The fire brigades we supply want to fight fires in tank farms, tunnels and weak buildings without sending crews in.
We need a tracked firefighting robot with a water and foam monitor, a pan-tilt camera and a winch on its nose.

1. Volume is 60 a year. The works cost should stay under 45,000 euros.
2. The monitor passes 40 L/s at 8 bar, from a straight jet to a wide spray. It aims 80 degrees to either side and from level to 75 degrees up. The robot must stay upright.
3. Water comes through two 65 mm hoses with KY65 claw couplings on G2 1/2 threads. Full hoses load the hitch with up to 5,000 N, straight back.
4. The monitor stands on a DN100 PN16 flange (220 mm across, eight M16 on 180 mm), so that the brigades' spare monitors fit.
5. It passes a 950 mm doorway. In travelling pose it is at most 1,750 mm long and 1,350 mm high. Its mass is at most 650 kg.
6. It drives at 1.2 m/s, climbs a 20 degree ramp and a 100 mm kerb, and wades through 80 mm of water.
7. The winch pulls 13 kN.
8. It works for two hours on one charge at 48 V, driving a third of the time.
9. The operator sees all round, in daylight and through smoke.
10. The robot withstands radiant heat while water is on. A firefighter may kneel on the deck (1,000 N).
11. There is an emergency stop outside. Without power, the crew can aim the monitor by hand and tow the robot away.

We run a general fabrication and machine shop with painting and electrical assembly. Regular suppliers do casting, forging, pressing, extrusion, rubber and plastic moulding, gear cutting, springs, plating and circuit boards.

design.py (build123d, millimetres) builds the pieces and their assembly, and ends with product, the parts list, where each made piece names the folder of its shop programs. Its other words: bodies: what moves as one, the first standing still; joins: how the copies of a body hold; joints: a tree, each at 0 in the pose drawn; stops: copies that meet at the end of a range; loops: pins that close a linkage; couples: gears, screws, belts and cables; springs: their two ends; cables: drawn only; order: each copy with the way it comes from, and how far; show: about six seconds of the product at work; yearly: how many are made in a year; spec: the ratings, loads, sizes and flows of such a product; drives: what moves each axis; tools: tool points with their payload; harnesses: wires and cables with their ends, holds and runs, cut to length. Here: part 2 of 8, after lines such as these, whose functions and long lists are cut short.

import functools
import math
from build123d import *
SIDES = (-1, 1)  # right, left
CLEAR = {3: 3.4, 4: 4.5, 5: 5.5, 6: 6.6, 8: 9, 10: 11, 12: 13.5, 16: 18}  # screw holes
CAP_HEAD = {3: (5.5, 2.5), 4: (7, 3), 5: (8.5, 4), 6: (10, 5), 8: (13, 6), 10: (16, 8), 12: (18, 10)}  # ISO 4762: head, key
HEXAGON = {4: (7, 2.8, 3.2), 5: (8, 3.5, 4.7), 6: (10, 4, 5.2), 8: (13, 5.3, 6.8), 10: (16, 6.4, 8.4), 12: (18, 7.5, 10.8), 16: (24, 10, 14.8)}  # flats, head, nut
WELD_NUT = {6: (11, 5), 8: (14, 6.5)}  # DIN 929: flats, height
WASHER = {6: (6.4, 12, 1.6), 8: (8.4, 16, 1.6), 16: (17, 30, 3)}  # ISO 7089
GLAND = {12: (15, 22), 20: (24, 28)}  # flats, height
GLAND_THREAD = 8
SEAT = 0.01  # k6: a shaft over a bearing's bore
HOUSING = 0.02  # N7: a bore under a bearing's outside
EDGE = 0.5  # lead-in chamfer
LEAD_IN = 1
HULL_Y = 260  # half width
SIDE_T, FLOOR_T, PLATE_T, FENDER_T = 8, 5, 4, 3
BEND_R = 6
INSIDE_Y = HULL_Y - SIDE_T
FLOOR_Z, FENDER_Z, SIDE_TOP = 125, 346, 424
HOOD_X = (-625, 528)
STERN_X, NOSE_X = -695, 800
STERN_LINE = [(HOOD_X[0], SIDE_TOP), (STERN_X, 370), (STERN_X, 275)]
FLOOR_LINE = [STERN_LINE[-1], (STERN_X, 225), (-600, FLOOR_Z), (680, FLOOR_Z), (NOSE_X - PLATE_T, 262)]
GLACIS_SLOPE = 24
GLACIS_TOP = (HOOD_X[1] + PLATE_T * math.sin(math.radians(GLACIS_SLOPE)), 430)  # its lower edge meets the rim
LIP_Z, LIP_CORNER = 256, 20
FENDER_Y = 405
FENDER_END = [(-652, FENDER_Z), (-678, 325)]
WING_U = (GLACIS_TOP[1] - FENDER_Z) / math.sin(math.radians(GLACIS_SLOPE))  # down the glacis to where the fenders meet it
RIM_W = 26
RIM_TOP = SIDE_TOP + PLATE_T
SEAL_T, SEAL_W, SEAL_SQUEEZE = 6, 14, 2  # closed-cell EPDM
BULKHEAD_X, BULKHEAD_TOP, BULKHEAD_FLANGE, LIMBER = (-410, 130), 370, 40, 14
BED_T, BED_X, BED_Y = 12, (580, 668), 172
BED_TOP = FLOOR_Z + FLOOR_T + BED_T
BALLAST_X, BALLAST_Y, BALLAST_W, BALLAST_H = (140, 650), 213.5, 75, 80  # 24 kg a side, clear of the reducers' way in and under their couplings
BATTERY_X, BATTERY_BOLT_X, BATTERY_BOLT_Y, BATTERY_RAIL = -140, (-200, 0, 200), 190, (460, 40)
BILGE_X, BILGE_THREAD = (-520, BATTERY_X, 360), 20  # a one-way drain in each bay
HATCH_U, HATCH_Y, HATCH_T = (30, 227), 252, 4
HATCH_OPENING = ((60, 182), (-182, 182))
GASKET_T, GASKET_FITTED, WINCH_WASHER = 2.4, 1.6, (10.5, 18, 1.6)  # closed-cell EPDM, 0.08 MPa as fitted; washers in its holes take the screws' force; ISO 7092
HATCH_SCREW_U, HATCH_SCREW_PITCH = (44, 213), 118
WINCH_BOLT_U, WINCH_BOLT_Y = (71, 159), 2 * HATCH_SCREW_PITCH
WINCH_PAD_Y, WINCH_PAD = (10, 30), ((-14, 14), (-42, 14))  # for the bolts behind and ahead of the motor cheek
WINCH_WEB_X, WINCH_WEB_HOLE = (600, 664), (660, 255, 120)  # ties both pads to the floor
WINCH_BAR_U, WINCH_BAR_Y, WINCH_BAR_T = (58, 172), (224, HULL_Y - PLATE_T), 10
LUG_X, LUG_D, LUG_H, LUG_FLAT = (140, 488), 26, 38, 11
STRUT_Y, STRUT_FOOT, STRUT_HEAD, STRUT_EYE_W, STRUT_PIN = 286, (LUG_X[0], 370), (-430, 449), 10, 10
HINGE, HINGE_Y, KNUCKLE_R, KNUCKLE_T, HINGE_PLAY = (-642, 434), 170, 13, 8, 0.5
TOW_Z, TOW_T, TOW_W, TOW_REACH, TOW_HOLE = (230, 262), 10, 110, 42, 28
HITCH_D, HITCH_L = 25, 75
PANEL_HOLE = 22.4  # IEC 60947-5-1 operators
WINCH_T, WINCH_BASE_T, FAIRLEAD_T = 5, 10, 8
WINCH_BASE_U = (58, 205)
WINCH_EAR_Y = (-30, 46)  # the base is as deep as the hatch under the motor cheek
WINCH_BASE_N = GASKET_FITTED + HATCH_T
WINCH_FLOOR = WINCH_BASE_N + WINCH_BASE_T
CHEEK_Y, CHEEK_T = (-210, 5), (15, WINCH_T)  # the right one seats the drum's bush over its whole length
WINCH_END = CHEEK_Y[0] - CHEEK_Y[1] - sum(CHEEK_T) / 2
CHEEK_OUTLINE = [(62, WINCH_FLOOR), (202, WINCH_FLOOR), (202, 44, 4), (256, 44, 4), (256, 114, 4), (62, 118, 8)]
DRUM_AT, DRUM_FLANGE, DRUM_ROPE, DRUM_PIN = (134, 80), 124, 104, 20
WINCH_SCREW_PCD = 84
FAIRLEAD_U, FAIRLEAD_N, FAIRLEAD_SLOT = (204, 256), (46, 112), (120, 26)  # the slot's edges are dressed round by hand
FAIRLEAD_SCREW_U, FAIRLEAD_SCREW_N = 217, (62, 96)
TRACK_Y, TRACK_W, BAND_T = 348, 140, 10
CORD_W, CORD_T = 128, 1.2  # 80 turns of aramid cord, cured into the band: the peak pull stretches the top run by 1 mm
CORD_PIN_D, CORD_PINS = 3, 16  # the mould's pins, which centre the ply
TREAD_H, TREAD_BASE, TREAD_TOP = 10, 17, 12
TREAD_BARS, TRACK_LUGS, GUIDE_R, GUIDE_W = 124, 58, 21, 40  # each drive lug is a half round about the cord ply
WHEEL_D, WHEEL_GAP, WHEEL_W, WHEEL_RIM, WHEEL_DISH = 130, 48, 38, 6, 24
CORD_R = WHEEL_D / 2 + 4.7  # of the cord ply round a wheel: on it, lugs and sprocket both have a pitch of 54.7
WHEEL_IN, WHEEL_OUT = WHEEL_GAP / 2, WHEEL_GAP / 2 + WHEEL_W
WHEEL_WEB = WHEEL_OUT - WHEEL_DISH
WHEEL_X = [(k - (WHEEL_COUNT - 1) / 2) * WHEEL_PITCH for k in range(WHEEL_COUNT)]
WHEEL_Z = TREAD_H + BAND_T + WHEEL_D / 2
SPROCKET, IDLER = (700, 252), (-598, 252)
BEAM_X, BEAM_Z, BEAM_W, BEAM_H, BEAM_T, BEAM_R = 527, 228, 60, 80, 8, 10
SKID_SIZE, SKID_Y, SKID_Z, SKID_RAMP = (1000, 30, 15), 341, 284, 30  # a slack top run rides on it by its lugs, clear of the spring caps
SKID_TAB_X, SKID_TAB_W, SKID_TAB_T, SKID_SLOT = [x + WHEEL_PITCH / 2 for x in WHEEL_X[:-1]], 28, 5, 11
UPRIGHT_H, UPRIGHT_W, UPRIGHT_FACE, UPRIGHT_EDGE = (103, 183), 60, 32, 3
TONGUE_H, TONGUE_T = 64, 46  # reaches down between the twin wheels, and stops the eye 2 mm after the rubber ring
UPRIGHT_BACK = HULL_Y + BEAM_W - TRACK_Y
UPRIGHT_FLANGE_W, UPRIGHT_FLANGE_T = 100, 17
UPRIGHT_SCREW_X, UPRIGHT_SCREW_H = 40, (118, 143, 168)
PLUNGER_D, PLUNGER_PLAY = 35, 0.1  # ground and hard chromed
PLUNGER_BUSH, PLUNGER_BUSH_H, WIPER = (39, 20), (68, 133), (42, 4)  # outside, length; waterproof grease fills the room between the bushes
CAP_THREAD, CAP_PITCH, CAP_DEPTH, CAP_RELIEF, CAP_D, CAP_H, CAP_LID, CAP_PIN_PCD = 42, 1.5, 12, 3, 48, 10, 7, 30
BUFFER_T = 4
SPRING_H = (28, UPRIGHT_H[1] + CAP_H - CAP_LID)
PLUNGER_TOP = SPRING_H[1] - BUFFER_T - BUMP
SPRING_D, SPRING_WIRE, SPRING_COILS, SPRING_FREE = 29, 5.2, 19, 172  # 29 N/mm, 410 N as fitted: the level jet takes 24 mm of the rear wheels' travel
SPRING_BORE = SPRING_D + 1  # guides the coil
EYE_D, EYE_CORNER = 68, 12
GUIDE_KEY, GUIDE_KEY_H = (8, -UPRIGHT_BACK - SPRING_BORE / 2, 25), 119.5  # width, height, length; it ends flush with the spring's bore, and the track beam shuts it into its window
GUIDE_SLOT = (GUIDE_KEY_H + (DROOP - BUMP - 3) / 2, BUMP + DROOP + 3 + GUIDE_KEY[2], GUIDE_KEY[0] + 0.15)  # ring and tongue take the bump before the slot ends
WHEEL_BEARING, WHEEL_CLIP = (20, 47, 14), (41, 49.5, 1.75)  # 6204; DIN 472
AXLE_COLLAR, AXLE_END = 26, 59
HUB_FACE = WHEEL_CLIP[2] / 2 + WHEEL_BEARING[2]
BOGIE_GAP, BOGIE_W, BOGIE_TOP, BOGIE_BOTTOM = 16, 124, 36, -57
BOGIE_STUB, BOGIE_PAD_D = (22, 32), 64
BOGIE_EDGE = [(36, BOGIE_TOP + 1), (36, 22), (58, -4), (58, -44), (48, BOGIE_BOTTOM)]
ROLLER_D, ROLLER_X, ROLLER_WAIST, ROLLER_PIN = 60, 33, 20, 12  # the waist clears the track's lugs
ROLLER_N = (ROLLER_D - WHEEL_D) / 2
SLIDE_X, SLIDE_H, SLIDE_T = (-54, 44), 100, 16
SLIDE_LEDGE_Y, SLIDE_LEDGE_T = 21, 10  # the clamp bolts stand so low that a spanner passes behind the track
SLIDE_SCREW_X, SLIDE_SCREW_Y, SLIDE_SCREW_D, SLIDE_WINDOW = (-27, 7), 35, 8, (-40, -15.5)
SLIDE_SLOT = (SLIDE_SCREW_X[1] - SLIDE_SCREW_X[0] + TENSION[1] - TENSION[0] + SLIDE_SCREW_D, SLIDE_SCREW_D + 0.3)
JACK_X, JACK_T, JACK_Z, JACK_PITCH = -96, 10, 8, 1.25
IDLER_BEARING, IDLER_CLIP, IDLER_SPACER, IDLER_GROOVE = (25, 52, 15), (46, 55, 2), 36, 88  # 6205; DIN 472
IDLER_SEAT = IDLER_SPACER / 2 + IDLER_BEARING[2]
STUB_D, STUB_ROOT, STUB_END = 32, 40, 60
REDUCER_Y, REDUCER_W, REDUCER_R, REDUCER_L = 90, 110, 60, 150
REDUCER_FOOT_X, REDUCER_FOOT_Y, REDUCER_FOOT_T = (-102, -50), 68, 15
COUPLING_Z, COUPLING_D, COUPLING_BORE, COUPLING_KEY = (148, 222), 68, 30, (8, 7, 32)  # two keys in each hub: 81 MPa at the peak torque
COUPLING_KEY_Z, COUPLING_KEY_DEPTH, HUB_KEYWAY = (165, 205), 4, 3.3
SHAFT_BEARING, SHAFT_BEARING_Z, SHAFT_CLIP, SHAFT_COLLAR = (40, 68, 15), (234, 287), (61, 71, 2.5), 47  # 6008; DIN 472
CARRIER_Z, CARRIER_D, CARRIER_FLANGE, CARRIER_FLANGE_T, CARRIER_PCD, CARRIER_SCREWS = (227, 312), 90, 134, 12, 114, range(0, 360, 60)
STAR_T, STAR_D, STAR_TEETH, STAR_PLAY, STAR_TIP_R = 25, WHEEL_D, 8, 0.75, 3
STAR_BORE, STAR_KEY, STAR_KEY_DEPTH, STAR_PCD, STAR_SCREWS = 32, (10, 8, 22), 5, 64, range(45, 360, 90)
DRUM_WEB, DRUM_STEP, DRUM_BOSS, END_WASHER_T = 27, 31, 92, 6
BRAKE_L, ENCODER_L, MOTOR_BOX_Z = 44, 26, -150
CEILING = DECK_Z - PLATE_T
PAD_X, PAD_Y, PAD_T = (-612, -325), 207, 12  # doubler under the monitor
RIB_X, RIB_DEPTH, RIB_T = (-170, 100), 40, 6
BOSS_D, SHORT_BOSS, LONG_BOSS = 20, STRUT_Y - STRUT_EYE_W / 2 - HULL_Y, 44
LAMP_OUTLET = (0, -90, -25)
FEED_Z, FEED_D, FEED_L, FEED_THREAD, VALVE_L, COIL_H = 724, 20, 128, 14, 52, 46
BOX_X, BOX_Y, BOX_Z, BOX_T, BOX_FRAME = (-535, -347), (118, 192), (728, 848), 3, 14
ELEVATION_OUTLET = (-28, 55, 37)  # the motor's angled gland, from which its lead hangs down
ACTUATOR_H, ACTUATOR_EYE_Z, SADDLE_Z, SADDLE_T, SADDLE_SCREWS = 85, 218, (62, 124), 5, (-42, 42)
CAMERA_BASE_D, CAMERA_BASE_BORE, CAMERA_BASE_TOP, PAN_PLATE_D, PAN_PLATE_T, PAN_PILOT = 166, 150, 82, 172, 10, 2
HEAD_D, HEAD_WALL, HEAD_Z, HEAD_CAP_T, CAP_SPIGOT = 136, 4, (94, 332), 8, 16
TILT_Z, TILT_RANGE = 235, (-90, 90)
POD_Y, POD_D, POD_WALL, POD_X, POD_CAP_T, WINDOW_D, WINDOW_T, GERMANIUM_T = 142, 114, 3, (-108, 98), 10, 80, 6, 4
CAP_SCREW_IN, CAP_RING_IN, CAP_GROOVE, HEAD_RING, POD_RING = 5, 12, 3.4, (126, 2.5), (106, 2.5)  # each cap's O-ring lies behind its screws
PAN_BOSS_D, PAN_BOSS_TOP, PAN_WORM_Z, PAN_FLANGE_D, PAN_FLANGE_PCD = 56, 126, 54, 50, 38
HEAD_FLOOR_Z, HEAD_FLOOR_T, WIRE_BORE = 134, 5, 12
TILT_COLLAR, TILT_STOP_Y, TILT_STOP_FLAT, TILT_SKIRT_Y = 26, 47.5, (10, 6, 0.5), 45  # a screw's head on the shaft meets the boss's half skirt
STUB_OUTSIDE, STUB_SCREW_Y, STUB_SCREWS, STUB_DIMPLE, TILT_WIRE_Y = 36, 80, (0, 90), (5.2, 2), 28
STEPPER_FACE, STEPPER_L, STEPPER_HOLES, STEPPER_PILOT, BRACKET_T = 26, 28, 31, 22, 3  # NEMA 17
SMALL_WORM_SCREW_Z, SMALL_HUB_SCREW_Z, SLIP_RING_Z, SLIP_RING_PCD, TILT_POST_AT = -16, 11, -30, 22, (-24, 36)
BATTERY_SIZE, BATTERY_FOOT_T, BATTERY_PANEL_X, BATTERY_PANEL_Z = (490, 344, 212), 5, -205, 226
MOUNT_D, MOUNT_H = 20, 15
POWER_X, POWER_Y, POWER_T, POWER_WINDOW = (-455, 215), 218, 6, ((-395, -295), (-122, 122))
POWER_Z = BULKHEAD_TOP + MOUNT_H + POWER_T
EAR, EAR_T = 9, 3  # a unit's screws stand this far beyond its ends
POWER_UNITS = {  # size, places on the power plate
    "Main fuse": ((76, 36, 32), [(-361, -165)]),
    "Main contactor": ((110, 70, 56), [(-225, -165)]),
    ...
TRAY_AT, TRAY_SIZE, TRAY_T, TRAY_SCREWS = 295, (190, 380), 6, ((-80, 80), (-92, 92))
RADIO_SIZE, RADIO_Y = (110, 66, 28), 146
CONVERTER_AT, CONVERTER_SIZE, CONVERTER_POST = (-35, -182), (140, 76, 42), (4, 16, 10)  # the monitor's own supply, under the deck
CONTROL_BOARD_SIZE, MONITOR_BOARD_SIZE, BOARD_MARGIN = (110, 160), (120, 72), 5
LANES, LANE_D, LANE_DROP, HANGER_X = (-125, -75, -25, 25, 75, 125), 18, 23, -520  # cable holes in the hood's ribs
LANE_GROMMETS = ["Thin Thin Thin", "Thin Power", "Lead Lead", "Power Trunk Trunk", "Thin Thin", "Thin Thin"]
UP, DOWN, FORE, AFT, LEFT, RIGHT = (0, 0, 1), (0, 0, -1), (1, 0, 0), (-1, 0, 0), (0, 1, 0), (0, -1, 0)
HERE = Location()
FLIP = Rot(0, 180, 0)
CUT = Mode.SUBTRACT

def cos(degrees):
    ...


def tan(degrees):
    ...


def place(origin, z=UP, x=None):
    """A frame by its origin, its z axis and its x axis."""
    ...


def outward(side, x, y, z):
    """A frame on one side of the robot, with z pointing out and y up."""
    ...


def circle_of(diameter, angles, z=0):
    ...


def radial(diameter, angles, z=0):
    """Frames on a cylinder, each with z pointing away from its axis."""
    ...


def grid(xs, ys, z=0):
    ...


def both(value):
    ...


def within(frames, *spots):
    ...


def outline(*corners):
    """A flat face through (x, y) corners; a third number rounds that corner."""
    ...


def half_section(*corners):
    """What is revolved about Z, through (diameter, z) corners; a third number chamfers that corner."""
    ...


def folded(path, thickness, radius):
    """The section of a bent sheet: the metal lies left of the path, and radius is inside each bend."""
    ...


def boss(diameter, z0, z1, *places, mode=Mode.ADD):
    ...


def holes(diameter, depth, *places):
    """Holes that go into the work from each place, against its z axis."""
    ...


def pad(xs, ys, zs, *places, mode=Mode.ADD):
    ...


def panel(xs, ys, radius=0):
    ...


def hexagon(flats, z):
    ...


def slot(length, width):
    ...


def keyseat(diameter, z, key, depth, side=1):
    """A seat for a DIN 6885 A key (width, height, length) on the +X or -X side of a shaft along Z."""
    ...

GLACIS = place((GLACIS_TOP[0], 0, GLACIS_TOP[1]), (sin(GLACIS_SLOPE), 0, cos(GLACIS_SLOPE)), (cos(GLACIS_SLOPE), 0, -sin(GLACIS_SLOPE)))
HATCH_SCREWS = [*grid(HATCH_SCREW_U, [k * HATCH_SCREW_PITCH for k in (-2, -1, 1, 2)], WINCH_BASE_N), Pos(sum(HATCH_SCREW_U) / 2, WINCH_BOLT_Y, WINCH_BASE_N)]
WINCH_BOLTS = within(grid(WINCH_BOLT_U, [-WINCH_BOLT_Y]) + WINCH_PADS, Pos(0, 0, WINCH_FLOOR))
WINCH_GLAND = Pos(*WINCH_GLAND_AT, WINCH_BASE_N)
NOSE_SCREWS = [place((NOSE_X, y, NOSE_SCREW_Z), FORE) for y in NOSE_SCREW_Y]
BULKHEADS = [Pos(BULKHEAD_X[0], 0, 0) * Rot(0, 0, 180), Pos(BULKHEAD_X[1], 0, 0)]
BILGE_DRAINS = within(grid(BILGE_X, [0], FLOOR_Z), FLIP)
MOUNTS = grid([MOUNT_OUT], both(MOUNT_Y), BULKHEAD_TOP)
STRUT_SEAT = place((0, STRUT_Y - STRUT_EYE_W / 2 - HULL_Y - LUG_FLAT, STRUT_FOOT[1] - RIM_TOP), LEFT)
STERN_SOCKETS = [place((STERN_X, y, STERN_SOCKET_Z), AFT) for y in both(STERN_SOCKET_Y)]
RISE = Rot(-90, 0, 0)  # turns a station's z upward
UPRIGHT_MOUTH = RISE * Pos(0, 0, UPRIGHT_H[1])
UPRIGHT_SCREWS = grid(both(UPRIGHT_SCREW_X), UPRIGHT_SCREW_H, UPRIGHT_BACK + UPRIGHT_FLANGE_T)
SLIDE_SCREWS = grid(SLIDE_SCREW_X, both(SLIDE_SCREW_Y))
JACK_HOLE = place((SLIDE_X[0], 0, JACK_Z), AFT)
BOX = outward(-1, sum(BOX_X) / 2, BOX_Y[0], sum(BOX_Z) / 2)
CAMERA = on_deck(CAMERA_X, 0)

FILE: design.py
BRACKET_TOP = CAMERA_BASE_TOP - PAN_PILOT - PAN_WORM_Z
BRACKET_SCREWS = within(grid([41], (2, 16), BRACKET_TOP - BRACKET_T), FLIP)
SLIP_RING_SCREWS = within(circle_of(SLIP_RING_PCD, (90, 270), SLIP_RING_Z - 2), FLIP)
TILT_POSTS = grid([TILT_POST_AT[0]], both(TILT_POST_AT[1]), HEAD_FLOOR_Z + HEAD_FLOOR_T)
TILT_POST_L = TILT_Z - STEPPER_FACE - HEAD_FLOOR_Z - HEAD_FLOOR_T
HEAD_CAP_SCREWS = radial(HEAD_D, (60, 180, 300), HEAD_Z[1] - CAP_SCREW_IN)
TRUNNIONS = [CAMERA * place((0, 0, TILT_Z), (0, s, 0), UP) for s in SIDES]
POD_STUBS = [TRUNNIONS[0], TRUNNIONS[1] * Rot(0, 0, -STUB_SCREWS[1])]
TILT_STOP = radial(TILT_COLLAR - 2 * TILT_STOP_FLAT[2], [0], -TILT_STOP_Y)[0]
PODS = [CAMERA * place((0, y, TILT_Z), FORE, UP) for y in both(POD_Y)]
POD_SCREW_X = (POD_X[0] + CAP_SCREW_IN, POD_X[1] - CAP_SCREW_IN)
POD_RING_X = (POD_X[0] + CAP_RING_IN, POD_X[1] - CAP_RING_IN)
MODULE_SCREWS = circle_of(84, (90, 270), POD_X[0] + CAP_SPIGOT + 3)

def board_holes(size, z=0):
    """One in each corner, and one more halfway along a side of over 150 mm."""
    return grid(*([*both(side / 2 - BOARD_MARGIN), *[0] * (side > 150)] for side in size), z)


def ears(size):
    return grid(both(size[0] / 2 + EAR), [0], EAR_T)


def on_plate(unit):
    return [Pos(x, y, POWER_Z) for x, y in POWER_UNITS[unit][1]]


def grommets(name):
    return [spot for piece, _, spot in GROMMETS if piece == name]


def stud(d, x, y, z, toward):
    return f"ring M{d}", place((x, y, z), UP, toward)


def port(kind, x, y, z, out, row=None):
    return kind, place((x, y, z), out, row)


RADIO_SOCKETS = {"aerial": port("SMA", -55, 0, 18, AFT), "line": port("JST XH 4", 42, 0, 28, UP)}
SOCKETS = {  # of the bought units, each in its own coordinates
    "Battery": {name: port(kind, BATTERY_PANEL_X, y, BATTERY_PANEL_Z, UP, LEFT) for name, kind, y in (("key", "pluggable 3.81 2", -95), ("main", "SB175", -35), ("auxiliary", "XT30", 60), ("charge", "XT60", 95))},
    "Main fuse": {"in": stud(8, -26, 0, 32, AFT), "out": stud(8, 26, 0, 32, LEFT)},
    "Main contactor": {"in": stud(8, -20, 0, 56, LEFT), "out": stud(8, 20, 0, 56, LEFT), "coil": port("pluggable 3.81 4", 55, 20, 18, FORE)},
    "Distributor": {"+": stud(8, 18, -63, 36, AFT), "-": stud(8, -20, -35, 36, AFT), "monitor": port("XT30", -10, 62, 36, UP, LEFT),
                    **{outlet + pole: stud(6, 22, y + dy, 36, FORE) for outlet, y in (("right", -34), ("winch", 0), ("left", 34)) for pole, dy in zip("+-", both(8))}},
    "Converter": {"in": port("pluggable 5.08 2", -65, 20, 22, AFT), "out": port("pluggable 3.81 4", 65, -18, 17, FORE)},
    "Monitor converter": {"in": port("XT30", 55, 0, CONVERTER_SIZE[2], UP), "out": port("XT60", -55, 0, CONVERTER_SIZE[2], UP)},
    "Track driver": {"+": stud(6, -65, -12, 52, AFT), "-": stud(6, -65, 12, 52, AFT), **{phase: stud(6, 65, y, 52, FORE) for phase, y in zip("UVW", (-18, 0, 18))},
                     "right bus": port("pluggable 3.81 3", -75, -30, 14, AFT), "left bus": port("pluggable 3.81 3", -75, 30, 14, AFT), "motor": port("Micro-Fit 2x5", 75, -20, 7, FORE)},
    "Winch contactor": {"+": stud(6, -25, -10, 44, AFT), "-": stud(6, -25, 10, 44, AFT), "1": stud(6, 25, -10, 44, FORE), "2": stud(6, 25, 10, 44, FORE), "coils": port("pluggable 3.81 3", -35, 22, 14, AFT)},
    "Data radio": RADIO_SOCKETS,
    "Video radio": RADIO_SOCKETS | {"line": port("JST XH 6", 42, 0, 28, UP)},
    "Key switch": {"contacts": port("screw", 0, 0, -40, DOWN)},
    "Charge socket": {"contacts": port("solder", 0, 0, -28, DOWN)},
    "Stop button": {"contacts": port("screw", 0, 0, -36, DOWN)},
    "Motor stator": {"phases": port("lead", 69, 0, MOTOR_BOX_Z, DOWN, LEFT)},
    "Motor brake": {"coil": port("lead", 56, 0, -BRAKE_L / 2, FORE)},
    "Motor encoder": {"socket": port("M12 8", 29, 0, -ENCODER_L / 2, FORE)},
    "Winch motor": {"lead": port("lead", 0, -52, 131, RIGHT)},
    "Gas sensor": {"lead": port("lead", 0, 0, -10, DOWN)},
    **dict.fromkeys(("Control antenna", "Video antenna"), {"lead": port("lead", 0, 0, -14, DOWN)}),
    "Lamp": {"lead": port("lead", *LAMP_OUTLET, RIGHT)},
    "Slew motor": {"lead": port("lead", 0, -34, 56, RIGHT)},
    "Elevation motor": {"lead": port("lead", *ELEVATION_OUTLET, FORE)},
    "Nozzle actuator": {"lead": port("lead", ACTUATOR_H - 18, 18, 8, (-1, 1, 0), UP)},
    "Valve coil": {"lead": port("lead", 60, 22, VALVE_L / 2, LEFT)},
    "Hose tail": {"nose": port("fitting", 0, 0, 30, UP)},
    "Stepper": {"line": port("JST PH 4", 21, 0, -21, FORE)},
    "Slip ring": {"lugs": port("solder", -6.3, 0, SLIP_RING_Z - 5, AFT)},
    "Slip ring rotor": {"leads": port("lead", 0, 0, 4, UP)},
    "Zoom camera": {"line": port("JST PH 6", 26, 0, -42, FORE)},
    "Thermal imager": {"line": port("JST PH 4", 26, 0, -42, FORE)},
}
BATTERY = Pos(BATTERY_X, 0, BED_TOP)
BATTERY_BOLTS = grid(BATTERY_BOLT_X, both(BATTERY_BOLT_Y), BATTERY_FOOT_T)
UNIT_SCREWS = [screw for unit, (size, _) in POWER_UNITS.items() for screw in within(on_plate(unit), *ears(size))]
PLATE_SCREWS = within(within(BULKHEADS, *MOUNTS), Pos(0, 0, MOUNT_H + POWER_T))
TRAY = place((TRAY_AT, 0, CEILING - SHORT_BOSS - TRAY_T), DOWN)
RADIOS = grid([0], (RADIO_Y, -RADIO_Y))
RIBS = [*grid(RIB_X[::-1], [0]), Pos(HANGER_X, 0, -PAD_T)]
GROMMETS = [(f"{size} grommet", y, rib * place((0, y, CEILING - LANE_DROP), FORE)) for y, sizes in zip(LANES, LANE_GROMMETS) for size, rib in zip(sizes.split(), RIBS)]
MONITOR_CONVERTER = place((*CONVERTER_AT, CEILING - CONVERTER_POST[2]), DOWN)
CONVERTER_SCREWS = within([MONITOR_CONVERTER], *ears(CONVERTER_SIZE))
BOX_BOARD = Pos(0, 4, BOX_T)
TRAY_POSTS, BOX_POSTS = within([TRAY], *board_holes(CONTROL_BOARD_SIZE)), within([BOX * BOX_BOARD], *board_holes(MONITOR_BOARD_SIZE))


# ---------------------------------------------------------------- Standard parts
@functools.cache
def make_cap_screw(d, length):
    head, key = CAP_HEAD[d]
    with BuildPart() as screw:
        revolve(half_section((0, -length), (d, -length, d / 10), (d, 0), (head, 0), (head, d, d / 10), (0, d)))
        extrude(hexagon(key, d), -d / 2, mode=CUT)
    return screw.part


@functools.cache
def make_button_screw(d, length):
    with BuildPart() as screw:
        revolve(half_section((0, -length), (d, -length, d / 10), (d, 0), (1.9 * d, 0), (1.9 * d, 0.1 * d), (1.5 * d, 0.38 * d), (0.8 * d, 0.55 * d), (0, 0.55 * d)))
        extrude(hexagon(0.6 * d, 0.55 * d), -0.35 * d, mode=CUT)
    return screw.part


@functools.cache
def make_hex_bolt(d, length):
    flats, head, _ = HEXAGON[d]
    with BuildPart() as bolt:
        revolve(half_section((0, -length), (d, -length, d / 10), (d, 0), (0, 0)))
        extrude(hexagon(flats, 0), head)
    return bolt.part


def make_set_screw(d, length):
    with BuildPart() as screw:
        revolve(half_section((0, -length), (d, -length, d / 10), (d, 0), (0, 0)))
        extrude(hexagon(d / 2, 0), -d / 2, mode=CUT)
    return screw.part


def make_nut(d, height=None, collar=0):
    height = height or HEXAGON[d][2]
    with BuildPart() as nut:
        extrude(hexagon(HEXAGON[d][0], 0), height)
        if collar:
            boss(0.92 * HEXAGON[d][0], height, height + collar)
        boss(d, 0, height + collar, mode=CUT)
    return nut.part


def make_lock_nut(d):
    return make_nut(d, collar=0.3 * d)


def make_thin_nut(d):
    return make_nut(d, d / 2)


def make_weld_nut(d):
    flats, height = WELD_NUT[d]
    with BuildPart() as nut:
        extrude(hexagon(flats, 0), height)
        boss(d, 0, height, mode=CUT)
    return nut.part


def make_ring(bore, outside, length, edge=0):
    with BuildPart() as ring:
        revolve(half_section(*[(d, z, edge)[:3 if edge else 2] for d, z in ((bore, 0), (outside, 0), (outside, length), (bore, length))]))
    return ring.part


def make_washer(d):
    return make_ring(*WASHER[d])


def make_dowel(d, length):
    with BuildPart() as dowel:
        revolve(half_section((0, 0), (d, 0, d / 10), (d, length, d / 10), (0, length)))
    return dowel.part


def make_inner_ring(bore, outside, width):
    return make_ring(bore, bore + 0.32 * (outside - bore), width)


def make_outer_ring(bore, outside, width):
    """With the balls and seals, which stand back from both faces."""
    race, land = bore + 0.32 * (outside - bore) + 0.1, outside - 0.3 * (outside - bore)
    with BuildPart() as ring:
        revolve(half_section((race, 0.3), (land, 0.3), (land, 0), (outside, 0), (outside, width), (land, width), (land, width - 0.3), (race, width - 0.3)))
    return ring.part


def make_circlip(bore, outside, thickness, wrap=335):
    with BuildPart() as clip:
        revolve(half_section((bore, 0), (outside, 0), (outside, thickness), (bore, thickness)), revolution_arc=wrap)
    return clip.part


def make_key(width, height, length):
    with BuildPart() as key:
        extrude(slot(length, width), height)
    return key.part


def make_o_ring(bore, cord):
    with BuildPart() as ring:
        Torus((bore + cord) / 2, cord / 2)
    return ring.part


def make_gland(d, cable):
    flats, height = GLAND[d]
    with BuildPart() as gland:
        revolve(half_section((0, -GLAND_THREAD), (d, -GLAND_THREAD), (d, 6), (flats - 1, 6), (flats - 1, height, 2.5), (0, height)))
        extrude(hexagon(flats, 0), 3.5)
        extrude(hexagon(flats, 7), height - 13)
        boss(cable, -GLAND_THREAD, height, mode=CUT)
    return gland.part


# ---------------------------------------------------------------- Hull
def glacis_z(x, below=0):
    return GLACIS_TOP[1] - (x - GLACIS_TOP[0]) * tan(GLACIS_SLOPE) - below / cos(GLACIS_SLOPE)


def under_glacis(z):
    return (GLACIS_TOP[0] + (glacis_z(GLACIS_TOP[0], PLATE_T) - z) / tan(GLACIS_SLOPE), z)


def make_hull_side():
    """The thick plate that carries the running gear."""
    nose = NOSE_X - PLATE_T
    drive, idler = (outward(-1, x, SIDE_T / 2, z) for x, z in (SPROCKET, IDLER))
    with BuildPart() as side:
        extrude(Plane.XZ * outline((STERN_X, FENDER_Z), *FLOOR_LINE[1:], (nose, glacis_z(nose, PLATE_T), BEND_R + 2), under_glacis(FENDER_Z)), SIDE_T / 2, both=True)
        holes(CARRIER_D + 0.4, SIDE_T, drive)
        holes(8, SIDE_T, *within([drive], *circle_of(CARRIER_PCD, [a + 90 for a in CARRIER_SCREWS])), *within([idler], *SLIDE_SCREWS))
    return side.part


def make_coaming():
    """The light wall above the fender."""
    with BuildPart() as coaming:
        extrude(Plane.XZ * outline(*STERN_LINE[:2], (STERN_X, FENDER_Z), under_glacis(FENDER_Z), under_glacis(SIDE_TOP)), PLATE_T / 2, both=True)
    return coaming.part


def make_hull_floor():
    with BuildPart() as floor:
        extrude(Plane.XZ * folded(FLOOR_LINE, FLOOR_T, BEND_R), INSIDE_Y, both=True)
        holes(BILGE_THREAD, FLOOR_T, *BILGE_DRAINS)
    return floor.part


def make_stern_plate():
    with BuildPart() as stern:
        extrude(Plane.XZ * folded(STERN_LINE, FLOOR_T, BEND_R), HULL_Y - PLATE_T, both=True)
        for s in SIDES:
            pad((STERN_X, STERN_X + FLOOR_T), (s * INSIDE_Y, s * HULL_Y), (0, FENDER_Z), mode=CUT)
        holes(PANEL_HOLE, FLOOR_T, *STERN_SOCKETS)
    return stern.part

def make_glacis():
    with BuildPart() as glacis:
        extrude(Plane.XZ * folded([(NOSE_X, LIP_Z), (NOSE_X, glacis_z(NOSE_X)), GLACIS_TOP], PLATE_T, BEND_R), FENDER_Y, both=True)
        fillet(glacis.edges().filter_by(Axis.X).group_by(Axis.Z)[0], LIP_CORNER)
        for s in SIDES:
            pad((-1, WING_U), (s * HULL_Y, s * FENDER_Y), both(2 * PLATE_T), GLACIS, mode=CUT)
        extrude(GLACIS * panel(*HATCH_OPENING, 12), -PLATE_T, mode=CUT)
        for d, spots in ((CLEAR[6], HATCH_SCREWS), (CLEAR[10], WINCH_BOLTS), (24, [WINCH_GLAND])):
            holes(d, WINCH_FLOOR + PLATE_T, *within([GLACIS], *spots))
        holes(CLEAR[6], PLATE_T, *NOSE_SCREWS)
    return glacis.part


def make_fender():
    front = GLACIS_TOP[0] + WING_U * cos(GLACIS_SLOPE) - FENDER_T * tan(GLACIS_SLOPE)
    with BuildPart() as fender:
        extrude(Plane.XZ * folded([(front, FENDER_Z), *FENDER_END], FENDER_T, BEND_R), (FENDER_Y - HULL_Y) / 2, both=True)
    return fender.part


def make_rim_frame(width, thickness):
    with BuildPart() as frame:
        extrude(panel(HOOD_X, both(HULL_Y), 2), thickness)
        extrude(panel((HOOD_X[0] + width, HOOD_X[1] - width), both(HULL_Y - width), 6), thickness, mode=CUT)
    return frame.part


def make_hull_rim():
    return make_rim_frame(RIM_W, PLATE_T)


def make_hood_seal():
    return make_rim_frame(SEAL_W, SEAL_T)


def make_bulkhead():
    with BuildPart() as bulkhead:
        extrude(Plane.XZ * folded([(BULKHEAD_FLANGE, BULKHEAD_TOP), (0, BULKHEAD_TOP), (0, FLOOR_Z + FLOOR_T)], PLATE_T, BEND_R), INSIDE_Y, both=True)
        chamfer(bulkhead.edges().filter_by(Axis.X).group_by(Axis.Z)[0], LIMBER)
        holes(CLEAR[6], PLATE_T, *MOUNTS)
    return bulkhead.part


def make_reducer_bed():
    with BuildPart() as bed:
        extrude(panel(BED_X, both(BED_Y), 6), -BED_T)
        holes(10, BED_T, *grid([SPROCKET[0] + x for x in REDUCER_FOOT_X], [y + dy for y in both(REDUCER_Y) for dy in both(REDUCER_FOOT_Y)]))
    return bed.part


def make_battery_rail():
    with BuildPart() as rail:
        pad(both(BATTERY_RAIL[0] / 2), both(BATTERY_RAIL[1] / 2), (-BED_T, 0))
        holes(8, BED_T, *grid(BATTERY_BOLT_X, [0]))
    return rail.part


def make_ballast_bar():
    with BuildPart() as bar:
        pad(BALLAST_X, both(BALLAST_W / 2), (0, BALLAST_H))
    return bar.part


def make_lug(height, bore, depth):
    """A bolt boss that hangs from z = 0, with a welding flat toward -Y."""
    with BuildPart() as lug:
        revolve(half_section((0, -height), (LUG_D, -height, LEAD_IN), (LUG_D, 0, LEAD_IN), (0, 0)))
        holes(bore, depth, HERE)
        pad(both(LUG_D), (-LUG_D, -LUG_FLAT), (-height, 0), mode=CUT)
    return lug.part


def make_hull_lug():
    return make_lug(LUG_H, 10, 28)


def make_strut_post():
    with BuildPart() as post:
        add(make_lug(RIM_TOP - FENDER_Z, 10, 28))
        pad(both(LUG_D), both(12), (0, LUG_D), STRUT_SEAT, mode=CUT)
        holes(8, LUG_D, STRUT_SEAT)
    return post.part


def make_knuckle(*foot):
    """A hinge eye about Y, on two corners that are welded down."""
    with BuildPart() as knuckle:
        with BuildSketch(Plane.XZ):
            along = (Vector(foot[1]) - Vector(foot[0])).normalized() * KNUCKLE_R
            add(outline(*foot, (HINGE[0] + along.X, HINGE[1] + along.Y), (HINGE[0] - along.X, HINGE[1] - along.Y)))
            with Locations(HINGE):
                Circle(KNUCKLE_R)
                Circle(10.3 / 2, mode=CUT)
        extrude(amount=KNUCKLE_T / 2, both=True)
    return knuckle.part


def make_hull_knuckle():
    (x0, z0), (x1, z1) = STERN_LINE[:2]
    return make_knuckle(*[(x0 + share * (x1 - x0), z0 + share * (z1 - z0)) for share in (0.03, 0.55)])


def make_tow_eye():
    with BuildPart() as eye:
        extrude(outline((0, -TOW_W / 2), (0, TOW_W / 2), (-TOW_REACH - TOW_HOLE, TOW_HOLE - 4, 22), (-TOW_REACH - TOW_HOLE, 4 - TOW_HOLE, 22)), TOW_T)
        holes(TOW_HOLE, TOW_T, Pos(-TOW_REACH, 0, TOW_T))
    return eye.part


def make_hitch_pin():
    with BuildPart() as pin:
        revolve(half_section((0, -HITCH_L), (HITCH_D, -HITCH_L, 4), (HITCH_D, 0), (36, 0), (36, 8, 2), (16, 8), (16, 18), (28, 18, 2), (28, 28, 3), (0, 28)))
    return pin.part


def make_hatch_plate(z, thickness, *diameters):
    with BuildPart() as plate:
        extrude(Pos(0, 0, z) * panel(HATCH_U, both(HATCH_Y), 8), thickness)
        for d, spots in zip(diameters, (HATCH_SCREWS, WINCH_BOLTS, [WINCH_GLAND])):
            holes(d, WINCH_FLOOR, *spots)
    return plate.part


def make_hatch_cover():
    return make_hatch_plate(GASKET_FITTED, HATCH_T, CLEAR[6], CLEAR[10], 20)


def make_hatch_gasket():
    with BuildPart() as gasket:
        add(make_hatch_plate(0, GASKET_T, WASHER[6][1] + 0.4, WINCH_WASHER[1] + 0.4, 24))
        extrude(panel(*HATCH_OPENING, 12), GASKET_T, mode=CUT)
    return gasket.part


def make_winch_bar():
    """Tapped for the winch's bolts, in the corner between glacis and coaming."""
    middle = sum(WINCH_BAR_U) / 2
    with BuildPart() as bar:
        extrude(panel([u - middle for u in WINCH_BAR_U], WINCH_BAR_Y), -WINCH_BAR_T)
        holes(10, WINCH_BAR_T, *grid([u - middle for u in WINCH_BOLT_U], [WINCH_BOLT_Y]))
    return bar.part


def make_winch_pad():
    with BuildPart() as block:
        extrude(panel(*WINCH_PAD, 2), -WINCH_BAR_T)
        holes(10, WINCH_BAR_T, HERE)
    return block.part


def make_winch_web():
    """Stands between the reducers, on their bed and on the floor's rising nose."""
    top = [(GLACIS * Pos(u + du, 0, -PLATE_T - WINCH_BAR_T)).position for u, du in zip(HATCH_SCREW_U, WINCH_PAD[0])]
    start, rise = Vector(FLOOR_LINE[-2]), Vector(FLOOR_LINE[-1]) - Vector(FLOOR_LINE[-2])
    nose = [start + rise * share + Vector(UP).cross(rise).normalized() * FLOOR_T for share in (0.85, 0.2)]
    x, z, d = WINCH_WEB_HOLE
    with BuildPart() as web:
        extrude(Plane.XZ * outline(*[(p.X, p.Z) for p in top], *[(p.X, p.Y) for p in nose], *[(foot, BED_TOP) for foot in WINCH_WEB_X[::-1]]), FLOOR_T / 2, both=True)
        holes(d, FLOOR_T, outward(1, x, FLOOR_T / 2, z))
    return web.part


# ---------------------------------------------------------------- Winch
def make_winch_base():
    """Bolted down beside both cheeks: the full pull at either end of the drum bends it with 220 MPa at most."""
    (back, front), (first, last), (right, left) = WINCH_BASE_U, HATCH_U, WINCH_EAR_Y
    edge = [(back, -HATCH_Y), (front, -HATCH_Y), (front, right + front - last), (last, right), (last, left), (first, left), (first, right), (back, right + first - back)]
    with BuildPart() as base:
        extrude(Pos(0, 0, WINCH_BASE_N) * outline(*[(*corner, 6) for corner in edge]), WINCH_BASE_T)
        holes(CLEAR[10], WINCH_BASE_T, *WINCH_BOLTS)
    return base.part


def make_winch_cheek(thickness=CHEEK_T[0]):
    with BuildPart() as cheek:
        with BuildSketch(Plane.XZ):
            add(outline(*CHEEK_OUTLINE))
            with Locations(DRUM_AT):
                Circle(DRUM_PIN / 2 + 2, mode=CUT)
            with Locations(*[(FAIRLEAD_SCREW_U, n) for n in FAIRLEAD_SCREW_N]):
                Circle(CLEAR[8] / 2, mode=CUT)
        extrude(amount=thickness / 2, both=True)
    return cheek.part


def make_motor_cheek():
    with BuildPart() as cheek:
        add(make_winch_cheek(WINCH_T))
        holes(CLEAR[6], WINCH_T, *within([outward(1, DRUM_AT[0], WINCH_T / 2, DRUM_AT[1])], *circle_of(WINCH_SCREW_PCD, range(45, 360, 90))))
    return cheek.part


def make_fairlead():
    right, left = CHEEK_Y[0] + CHEEK_T[0] / 2, CHEEK_Y[1] - CHEEK_T[1] / 2
    back, front = FAIRLEAD_U
    with BuildPart() as fairlead:
        extrude(Pos(0, 0, FAIRLEAD_N[0]) * folded([(back, right), (front, right), (front, left), (back, left)], FAIRLEAD_T, 2 * FAIRLEAD_T), FAIRLEAD_N[1] - FAIRLEAD_N[0])
        extrude(place((front, sum(CHEEK_Y) / 2, sum(FAIRLEAD_N) / 2), FORE) * slot(*FAIRLEAD_SLOT), -FAIRLEAD_T, mode=CUT)
        holes(8, left - right, *[place((FAIRLEAD_SCREW_U, left, n), LEFT) for n in FAIRLEAD_SCREW_N])
    return fairlead.part


def make_winch_motor():
    with BuildPart() as motor:
        revolve(half_section((0, 0), (112, 0, 2), (112, 44, 8), (84, 44), (84, 52), (78, 52), (78, 150), (82, 150), (82, 168, 6), (0, 168)))
        pad(both(20), (-52, -30), (112, 150))  # terminal block
        pad(both(14), (-62, -50), (8, 32))  # free-spool lever
        boss(DRUM_PIN + 3.7, 0, 30, mode=CUT)
        boss(6, 0, 14, *circle_of(WINCH_SCREW_PCD, range(45, 360, 90)), mode=CUT)
    return motor.part


def make_winch_drum():
    """With its wire rope wound on."""
    rope, flange = 8, 6
    first, last = round(WINCH_END + CHEEK_T[0]) + 10, -16
    turns = [corner for z in range(first, last, rope) for corner in ((DRUM_ROPE - 5, z), (DRUM_ROPE, z + 2.5), (DRUM_ROPE, z + 5.5))]
    with BuildPart() as drum:
        revolve(half_section((0, first - flange), (DRUM_FLANGE, first - flange), (DRUM_FLANGE, first), *turns, (DRUM_ROPE - 5, last), (DRUM_FLANGE, last), (DRUM_FLANGE, last + flange), (0, last + flange)))
        add(make_winch_shaft(), mode=CUT)
    return drum.part


def make_winch_shaft():
    """Round in the bush, six-sided through the drum."""
    shoulder = WINCH_END + CHEEK_T[0] + 0.2
    with BuildPart() as shaft:
        boss(DRUM_PIN, WINCH_END, shoulder)
        extrude(hexagon(DRUM_PIN + 0.4, shoulder), 29.8 - shoulder)
    return shaft.part


def make_winch_hook():
    with BuildPart() as hook:
        Torus(11, 5)
        boss(9, 13, 44, place((0, 0, 0), FORE))
        with BuildSketch(Plane.YZ.offset(42)):
            Circle(5)
        revolve(axis=Axis((42, 20, 0), UP), revolution_arc=215)
    return hook.part


# ---------------------------------------------------------------- Tracks and suspension
TRACK_CORNERS = [SPROCKET, IDLER, (WHEEL_X[0], WHEEL_Z), (WHEEL_X[-1], WHEEL_Z)]


def along_track(count):
    """Places on the track's inner face, at even steps of its cord ply from the top of the sprocket, each with y pointing out."""
    corners, stretches = [Vector(c) for c in TRACK_CORNERS], []
    runs = [b - a for a, b in zip(corners, corners[1:] + corners[:1])]
    headings = [math.degrees(math.atan2(run.Y, run.X)) for run in runs]
    for corner, run, heading, next_heading in zip(corners, runs, headings, headings[1:] + headings[:1]):
        wrap = (next_heading - heading) % 360
        stretches += [(run.length, corner, run, heading, 0), (math.radians(wrap) * CORD_R, corner + run, Vector(), heading, wrap)]
    pitch, done, spots = sum(s[0] for s in stretches) / count, 0, []
    for length, start, run, heading, wrap in stretches:
        while len(spots) < count and (share := (len(spots) * pitch - done) / length) < 1:
            spots.append(Pos(start + run * share) * Rot(0, 0, heading + wrap * share + 180) * Pos(0, WHEEL_D / 2))
        done += length
    return spots


def make_track_cord():
    inside, outside = (Wire.make_polygon(TRACK_CORNERS).offset_2d(CORD_R + s * CORD_T / 2) for s in SIDES)
    with BuildPart() as ply:
        extrude(Plane.XZ.offset(-CORD_W / 2) * Face(outside, [inside]), CORD_W, RIGHT)
    return ply.part


def track_outside():
    bar = [(TREAD_BASE / 2, BAND_T), (TREAD_TOP / 2, BAND_T + TREAD_H), (-TREAD_TOP / 2, BAND_T + TREAD_H), (-TREAD_BASE / 2, BAND_T)]
    tread = [(spot * Pos(corner)).position for spot in along_track(TREAD_BARS) for corner in bar]
    with BuildSketch() as half_round:
        Circle(GUIDE_R)
        split(bisect_by=Plane.XZ)
    lug = Pos(0, CORD_R - WHEEL_D / 2) * half_round.face()
    band = Face(Wire.make_polygon([(p.X, max(p.Y, 0)) for p in tread]), [Wire.make_polygon(TRACK_CORNERS).offset_2d(WHEEL_D / 2)])
    with BuildPart() as track:
        extrude(Plane.XZ.offset(-TRACK_W / 2) * band, TRACK_W, RIGHT, clean=False)
        extrude([Plane.XZ.offset(-GUIDE_W / 2) * spot * lug for spot in along_track(TRACK_LUGS)], GUIDE_W, RIGHT, clean=False)
        pins = [Plane.XZ.offset(s * TRACK_W / 2) * spot * Pos(0, CORD_R - WHEEL_D / 2) * Face(Wire.make_circle(CORD_PIN_D / 2)) for spot in along_track(CORD_PINS) for s in SIDES]
        extrude(pins, (TRACK_W - CORD_W) / 2, both=True, mode=CUT, clean=False)
    return track.part


def make_track():
    with BuildPart() as track:
        add(track_outside(), clean=False)
        add(make_track_cord(), mode=CUT, clean=False)
    return track.part


def make_skid_rail():
    length, width, height = SKID_SIZE
    top, foot = (length / 2 + s * height / 2 / tan(SKID_RAMP) for s in SIDES)
    with BuildPart() as rail:
        extrude(Plane.XZ * outline((-foot, -height / 2), (foot, -height / 2), (top, height / 2), (-top, height / 2)), width / 2, both=True)
        holes(5, height, *grid(SKID_TAB_X, [0], height / 2))
    return rail.part


def make_skid_tab():
    """Its slot lets the plastic rail grow with heat."""
    with BuildPart() as tab:
        extrude(panel(both(SKID_TAB_W / 2), (HULL_Y - SKID_Y, SKID_SIZE[1] / 2)), -SKID_TAB_T)
        extrude(slot(SKID_SLOT, CLEAR[5]), -SKID_TAB_T, mode=CUT)
    return tab.part


def make_track_beam():
    with BuildPart() as beam:
        with BuildSketch(Plane.YZ):
            RectangleRounded(BEAM_H, BEAM_W, BEAM_R)
            RectangleRounded(BEAM_H - 2 * BEAM_T, BEAM_W - 2 * BEAM_T, BEAM_R - BEAM_T, mode=CUT)
        extrude(amount=BEAM_X, both=True)
        holes(8, BEAM_T, *grid([x + dx for x in WHEEL_X for dx in both(UPRIGHT_SCREW_X)], [WHEEL_Z + h - BEAM_Z for h in UPRIGHT_SCREW_H], BEAM_W / 2))
    return beam.part


def make_upright():
    with BuildPart() as upright:
        pad(both(UPRIGHT_W / 2), UPRIGHT_H, (UPRIGHT_BACK, UPRIGHT_FACE))
        chamfer(upright.edges().filter_by(Axis.Y).group_by(Axis.Z)[-1], UPRIGHT_EDGE)
        pad(both(UPRIGHT_FLANGE_W / 2), UPRIGHT_H, (UPRIGHT_BACK, UPRIGHT_BACK + UPRIGHT_FLANGE_T))
        pad(both(UPRIGHT_W / 2), (TONGUE_H, UPRIGHT_H[0]), both(TONGUE_T / 2))
        holes(CLEAR[8], UPRIGHT_FLANGE_T, *UPRIGHT_SCREWS)
        boss(PLUNGER_BUSH[0], TONGUE_H, UPRIGHT_H[1], RISE, mode=CUT)
        boss(WIPER[0], TONGUE_H, TONGUE_H + WIPER[1], RISE, mode=CUT)
        holes(CAP_THREAD, CAP_DEPTH, UPRIGHT_MOUTH)
        boss(CAP_THREAD + 1, -CAP_DEPTH - CAP_RELIEF, -CAP_DEPTH, UPRIGHT_MOUTH, mode=CUT)
        extrude(place((0, GUIDE_KEY_H, UPRIGHT_BACK), UP, LEFT) * slot(GUIDE_KEY[2], GUIDE_KEY[0]), GUIDE_KEY[1], mode=CUT)
    return upright.part


def make_guide_key():
    width, height, length = GUIDE_KEY
    return make_key(width - 0.05, height, length - 0.05)


def make_spring_cap():
    relief, bore, lid = CAP_THREAD - 2.3, PLUNGER_D + 1, CAP_H - CAP_LID
    with BuildPart() as cap:
        revolve(half_section((0, lid), (bore, lid), (bore, -CAP_DEPTH, EDGE), (CAP_THREAD, -CAP_DEPTH, LEAD_IN), (CAP_THREAD, -CAP_RELIEF), (relief, -CAP_RELIEF), (relief, 0), (CAP_D, 0), (CAP_D, CAP_H, 1.5), (0, CAP_H)))
        holes(5, 4, *circle_of(CAP_PIN_PCD, (90, 270), CAP_H))  # for a pin spanner
    return cap.part


def make_bump_ring():
    return make_ring(SPRING_BORE, PLUNGER_D, BUFFER_T)


def make_wheel_spring():
    return make_ring(SPRING_D - 2 * SPRING_WIRE, SPRING_D, SPRING_H[1] - SPRING_H[0])


def plunger_blank(stock=0):
    stem, top = PLUNGER_D - PLUNGER_PLAY + stock, PLUNGER_TOP
    with BuildPart() as blank:
        revolve(half_section((0, 2 - EYE_D / 2), (EYE_D, 2 - EYE_D / 2, EYE_CORNER), (EYE_D, EYE_D / 2 - 2, EYE_CORNER), (stem, EYE_D / 2 - 2), (stem, top, LEAD_IN),
                             (SPRING_BORE, top), (SPRING_BORE, SPRING_H[0]), (0, SPRING_H[0])))
    return blank.part


def make_plunger():
    with BuildPart() as plunger:
        add(plunger_blank())
        for s in SIDES:
            pad(both(EYE_D), (s * PLUNGER_D / 2, s * EYE_D), both(EYE_D / 2), mode=CUT)
        boss(WHEEL_BEARING[1] - HOUSING, *both(EYE_D), RISE, mode=CUT)
        boss(WHEEL_CLIP[1], *both(WHEEL_CLIP[2] / 2 + 0.05), RISE, mode=CUT)
        extrude(place((0, 0, GUIDE_SLOT[0]), LEFT, UP) * slot(*GUIDE_SLOT[1:]), PLUNGER_D, mode=CUT)
    return plunger.part


def make_wheel_axle():
    seat, collar = WHEEL_BEARING[0], WHEEL_CLIP[2] / 2
    half = [(AXLE_COLLAR, collar), (seat + SEAT, collar), (seat + SEAT, HUB_FACE - 1), (seat - 0.04, HUB_FACE), (seat - 0.04, WHEEL_WEB - 3, EDGE),
            (9.4, WHEEL_WEB - 3), (9.4, WHEEL_WEB + 1), (12, WHEEL_WEB + 1), (12, AXLE_END, 1.2), (0, AXLE_END)]
    with BuildPart() as axle:
        revolve(half_section(*[(d, -z, *edge) for d, z, *edge in half[::-1]], *half))
    return axle.part


def rim_corners(web):
    """The tread and dish that all wheels share, from the inner edge round to the dish's floor."""
    return [(WHEEL_D, WHEEL_IN, 2), (WHEEL_D, WHEEL_OUT, 1.5), (WHEEL_D - 2 * WHEEL_RIM, WHEEL_OUT, 1), (WHEEL_D - 2 * WHEEL_RIM - 8, web)]


def make_road_wheel():
    bore = WHEEL_BEARING[0]
    with BuildPart() as wheel:
        revolve(half_section((bore, HUB_FACE, EDGE), (AXLE_COLLAR + 2, HUB_FACE), (AXLE_COLLAR + 2, WHEEL_IN), *rim_corners(WHEEL_WEB), (bore, WHEEL_WEB)))
    return wheel.part


def make_bogie_frame():
    section = folded([(BOGIE_BOTTOM, 0), (BOGIE_TOP, 0), (BOGIE_TOP, BOGIE_W), (BOGIE_BOTTOM, BOGIE_W)], PLATE_T, BEND_R)
    with BuildPart() as frame:
        extrude(Plane.YZ * section, WHEEL_D, both=True)
        extrude(outline(*BOGIE_EDGE, *[(-x, y) for x, y in BOGIE_EDGE[::-1]]), BOGIE_W, mode=Mode.INTERSECT)
        holes(BOGIE_STUB[1] + 0.4, BOGIE_W, Pos(0, 0, BOGIE_W))
        holes(10.2, PLATE_T, *grid(both(ROLLER_X), [ROLLER_N], PLATE_T))
        holes(ROLLER_PIN + 0.4, PLATE_T, *grid(both(ROLLER_X), [ROLLER_N], BOGIE_W))
    return frame.part


def make_bogie_spacer():
    return make_ring(BOGIE_STUB[1] + 0.4, BOGIE_PAD_D, BOGIE_GAP)


def make_bogie_stub():
    return make_ring(*BOGIE_STUB, BOGIE_GAP + BOGIE_W)


def make_bogie_roller():
    start, end, middle = PLATE_T + 0.5, BOGIE_W - PLATE_T - 0.5, TRACK_Y - HULL_Y - BOGIE_GAP
    with BuildPart() as roller:
        revolve(half_section((ROLLER_PIN + 0.2, start), (ROLLER_D, start, 2), (ROLLER_D, middle - WHEEL_IN), (ROLLER_WAIST, middle - WHEEL_IN), (ROLLER_WAIST, middle + WHEEL_IN),
                             (ROLLER_D, middle + WHEEL_IN), (ROLLER_D, end, 2), (ROLLER_PIN + 0.2, end)))
    return roller.part


# ---------------------------------------------------------------- Idler and tensioner
def make_idler_wheel():
    seat, groove = IDLER_BEARING[1] - HOUSING, IDLER_SEAT + IDLER_CLIP[2] + 0.15
    rim = [(IDLER_GROOVE, WHEEL_IN), (WHEEL_D, WHEEL_IN), *rim_corners(WHEEL_WEB)[1:]]
    with BuildPart() as wheel:
        revolve(half_section((IDLER_CLIP[0], -WHEEL_WEB), *[(d, -z, *edge) for d, z, *edge in rim[::-1]], *rim, (seat, WHEEL_WEB, EDGE), (seat, groove), (IDLER_CLIP[1], groove),
                             (IDLER_CLIP[1], IDLER_SEAT), (seat, IDLER_SEAT), (seat, -IDLER_SEAT), (IDLER_CLIP[0], -IDLER_SEAT)))
    return wheel.part


def make_idler_stub():
    foot, seat = HULL_Y - TRACK_Y, IDLER_BEARING[0]
    with BuildPart() as stub:
        revolve(half_section((0, foot + 4), (seat - 0.1, foot + 4, LEAD_IN), (seat - 0.1, foot + SLIDE_T), (STUB_ROOT, foot + SLIDE_T), (STUB_ROOT, -IDLER_SEAT - 6), (STUB_D, -IDLER_SEAT - 2),
                             (STUB_D, -IDLER_SEAT), (seat, -IDLER_SEAT), (seat, IDLER_SEAT - 4, EDGE), (13, IDLER_SEAT - 4), (13, IDLER_SEAT), (16, IDLER_SEAT), (16, STUB_END, 1.4), (0, STUB_END)))
    return stub.part


def make_idler_spacer():
    return make_ring(IDLER_BEARING[0] + 0.2, STUB_D, IDLER_SPACER, 0.3)


def slide_blank():
    with BuildPart() as blank:
        extrude(panel(SLIDE_X, both(SLIDE_H / 2), 6), SLIDE_T)
        extrude(panel(SLIDE_WINDOW, both(10), 4.5), SLIDE_T, mode=CUT)
    return blank.part


def make_idler_slide():
    with BuildPart() as slide:
        add(slide_blank())
        for s in SIDES:
            pad(SLIDE_X, (s * SLIDE_LEDGE_Y, s * SLIDE_H), (SLIDE_LEDGE_T, SLIDE_T), mode=CUT)
        extrude([Pos(0, y) * slot(*SLIDE_SLOT) for y in both(SLIDE_SCREW_Y)], SLIDE_T, mode=CUT)
        holes(IDLER_BEARING[0], SLIDE_T, Pos(0, 0, SLIDE_T))
        holes(8, SLIDE_WINDOW[0] - SLIDE_X[0], JACK_HOLE)
    return slide.part


def make_shoulder_screw(length, shoulder=STRUT_PIN, threaded=13):
    d, head, top = shoulder - 2, shoulder + 6, length + shoulder - 3
    with BuildPart() as screw:
        revolve(half_section((0, -threaded), (d, -threaded, 0.8), (d, 0), (shoulder, 0), (shoulder, length), (head, length), (head, top, 0.8), (0, top)))
        extrude(hexagon(shoulder / 2, top), -4, mode=CUT)
    return screw.part


def make_jack_block():
    with BuildPart() as block:
        extrude(outline((-24, JACK_Z), (24, JACK_Z), (14, -12, 4), (-14, -12, 4)), -JACK_T)
        holes(8.2, JACK_T, HERE)
    return block.part


# ---------------------------------------------------------------- Track drive
def star_blank():
    with BuildPart() as star:
        with BuildSketch() as teeth:
            Circle(STAR_D / 2)
            with PolarLocations(CORD_R, STAR_TEETH):
                Circle(GUIDE_R + STAR_PLAY, mode=CUT)
            fillet(teeth.vertices(), STAR_TIP_R)
            Circle(STAR_BORE / 2, mode=CUT)
        extrude(amount=STAR_T / 2, both=True)
    return star.part


def make_sprocket_star():
    with BuildPart() as star:
        add(star_blank())
        pad(both(STAR_BORE / 2 + HUB_KEYWAY), both(STAR_KEY[0] / 2), both(STAR_T), mode=CUT)  # two DIN 6885 keyways
        holes(8, STAR_T, *circle_of(STAR_PCD, STAR_SCREWS, STAR_T / 2))
    return star.part


def make_sprocket_drum():
    bore = SHAFT_BEARING[0] + 0.1
    with BuildPart() as drum:
        revolve(half_section((bore, STAR_T / 2, EDGE), (DRUM_BOSS, STAR_T / 2), (DRUM_BOSS, WHEEL_IN), *rim_corners(DRUM_STEP), (DRUM_BOSS - 4, DRUM_STEP), (DRUM_BOSS - 12, DRUM_WEB), (bore, DRUM_WEB, EDGE)))
        holes(CLEAR[8], DRUM_WEB, *circle_of(STAR_PCD, STAR_SCREWS, DRUM_WEB))
    return drum.part


def make_end_washer():
    return make_ring(CLEAR[12], SHAFT_BEARING[0], END_WASHER_T, EDGE)


def make_drive_shaft():
    start, end, star = sum(COUPLING_Z) / 2 + 1, TRACK_Y + STAR_T / 2 - 0.5, TRACK_Y - STAR_T / 2
    seat, collar = SHAFT_BEARING[0] + SEAT, (SHAFT_BEARING_Z[0] + SHAFT_BEARING[2], SHAFT_BEARING_Z[1])
    with BuildPart() as shaft:
        revolve(half_section((0, start), (COUPLING_BORE - 0.03, start, LEAD_IN), (COUPLING_BORE - 0.03, COUPLING_Z[1]), (seat, COUPLING_Z[1], LEAD_IN), (seat, collar[0]), (SHAFT_COLLAR, collar[0]),
                             (SHAFT_COLLAR, collar[1]), (seat, collar[1]), (seat, star, LEAD_IN), (STAR_BORE - 0.03, star), (STAR_BORE - 0.03, end, EDGE), (0, end)))
        holes(12, 28, Pos(0, 0, end))
        for s in SIDES:
            keyseat(COUPLING_BORE, COUPLING_KEY_Z[1], COUPLING_KEY, COUPLING_KEY_DEPTH, s)
            keyseat(STAR_BORE, TRACK_Y, STAR_KEY, STAR_KEY_DEPTH, s)
    return shaft.part
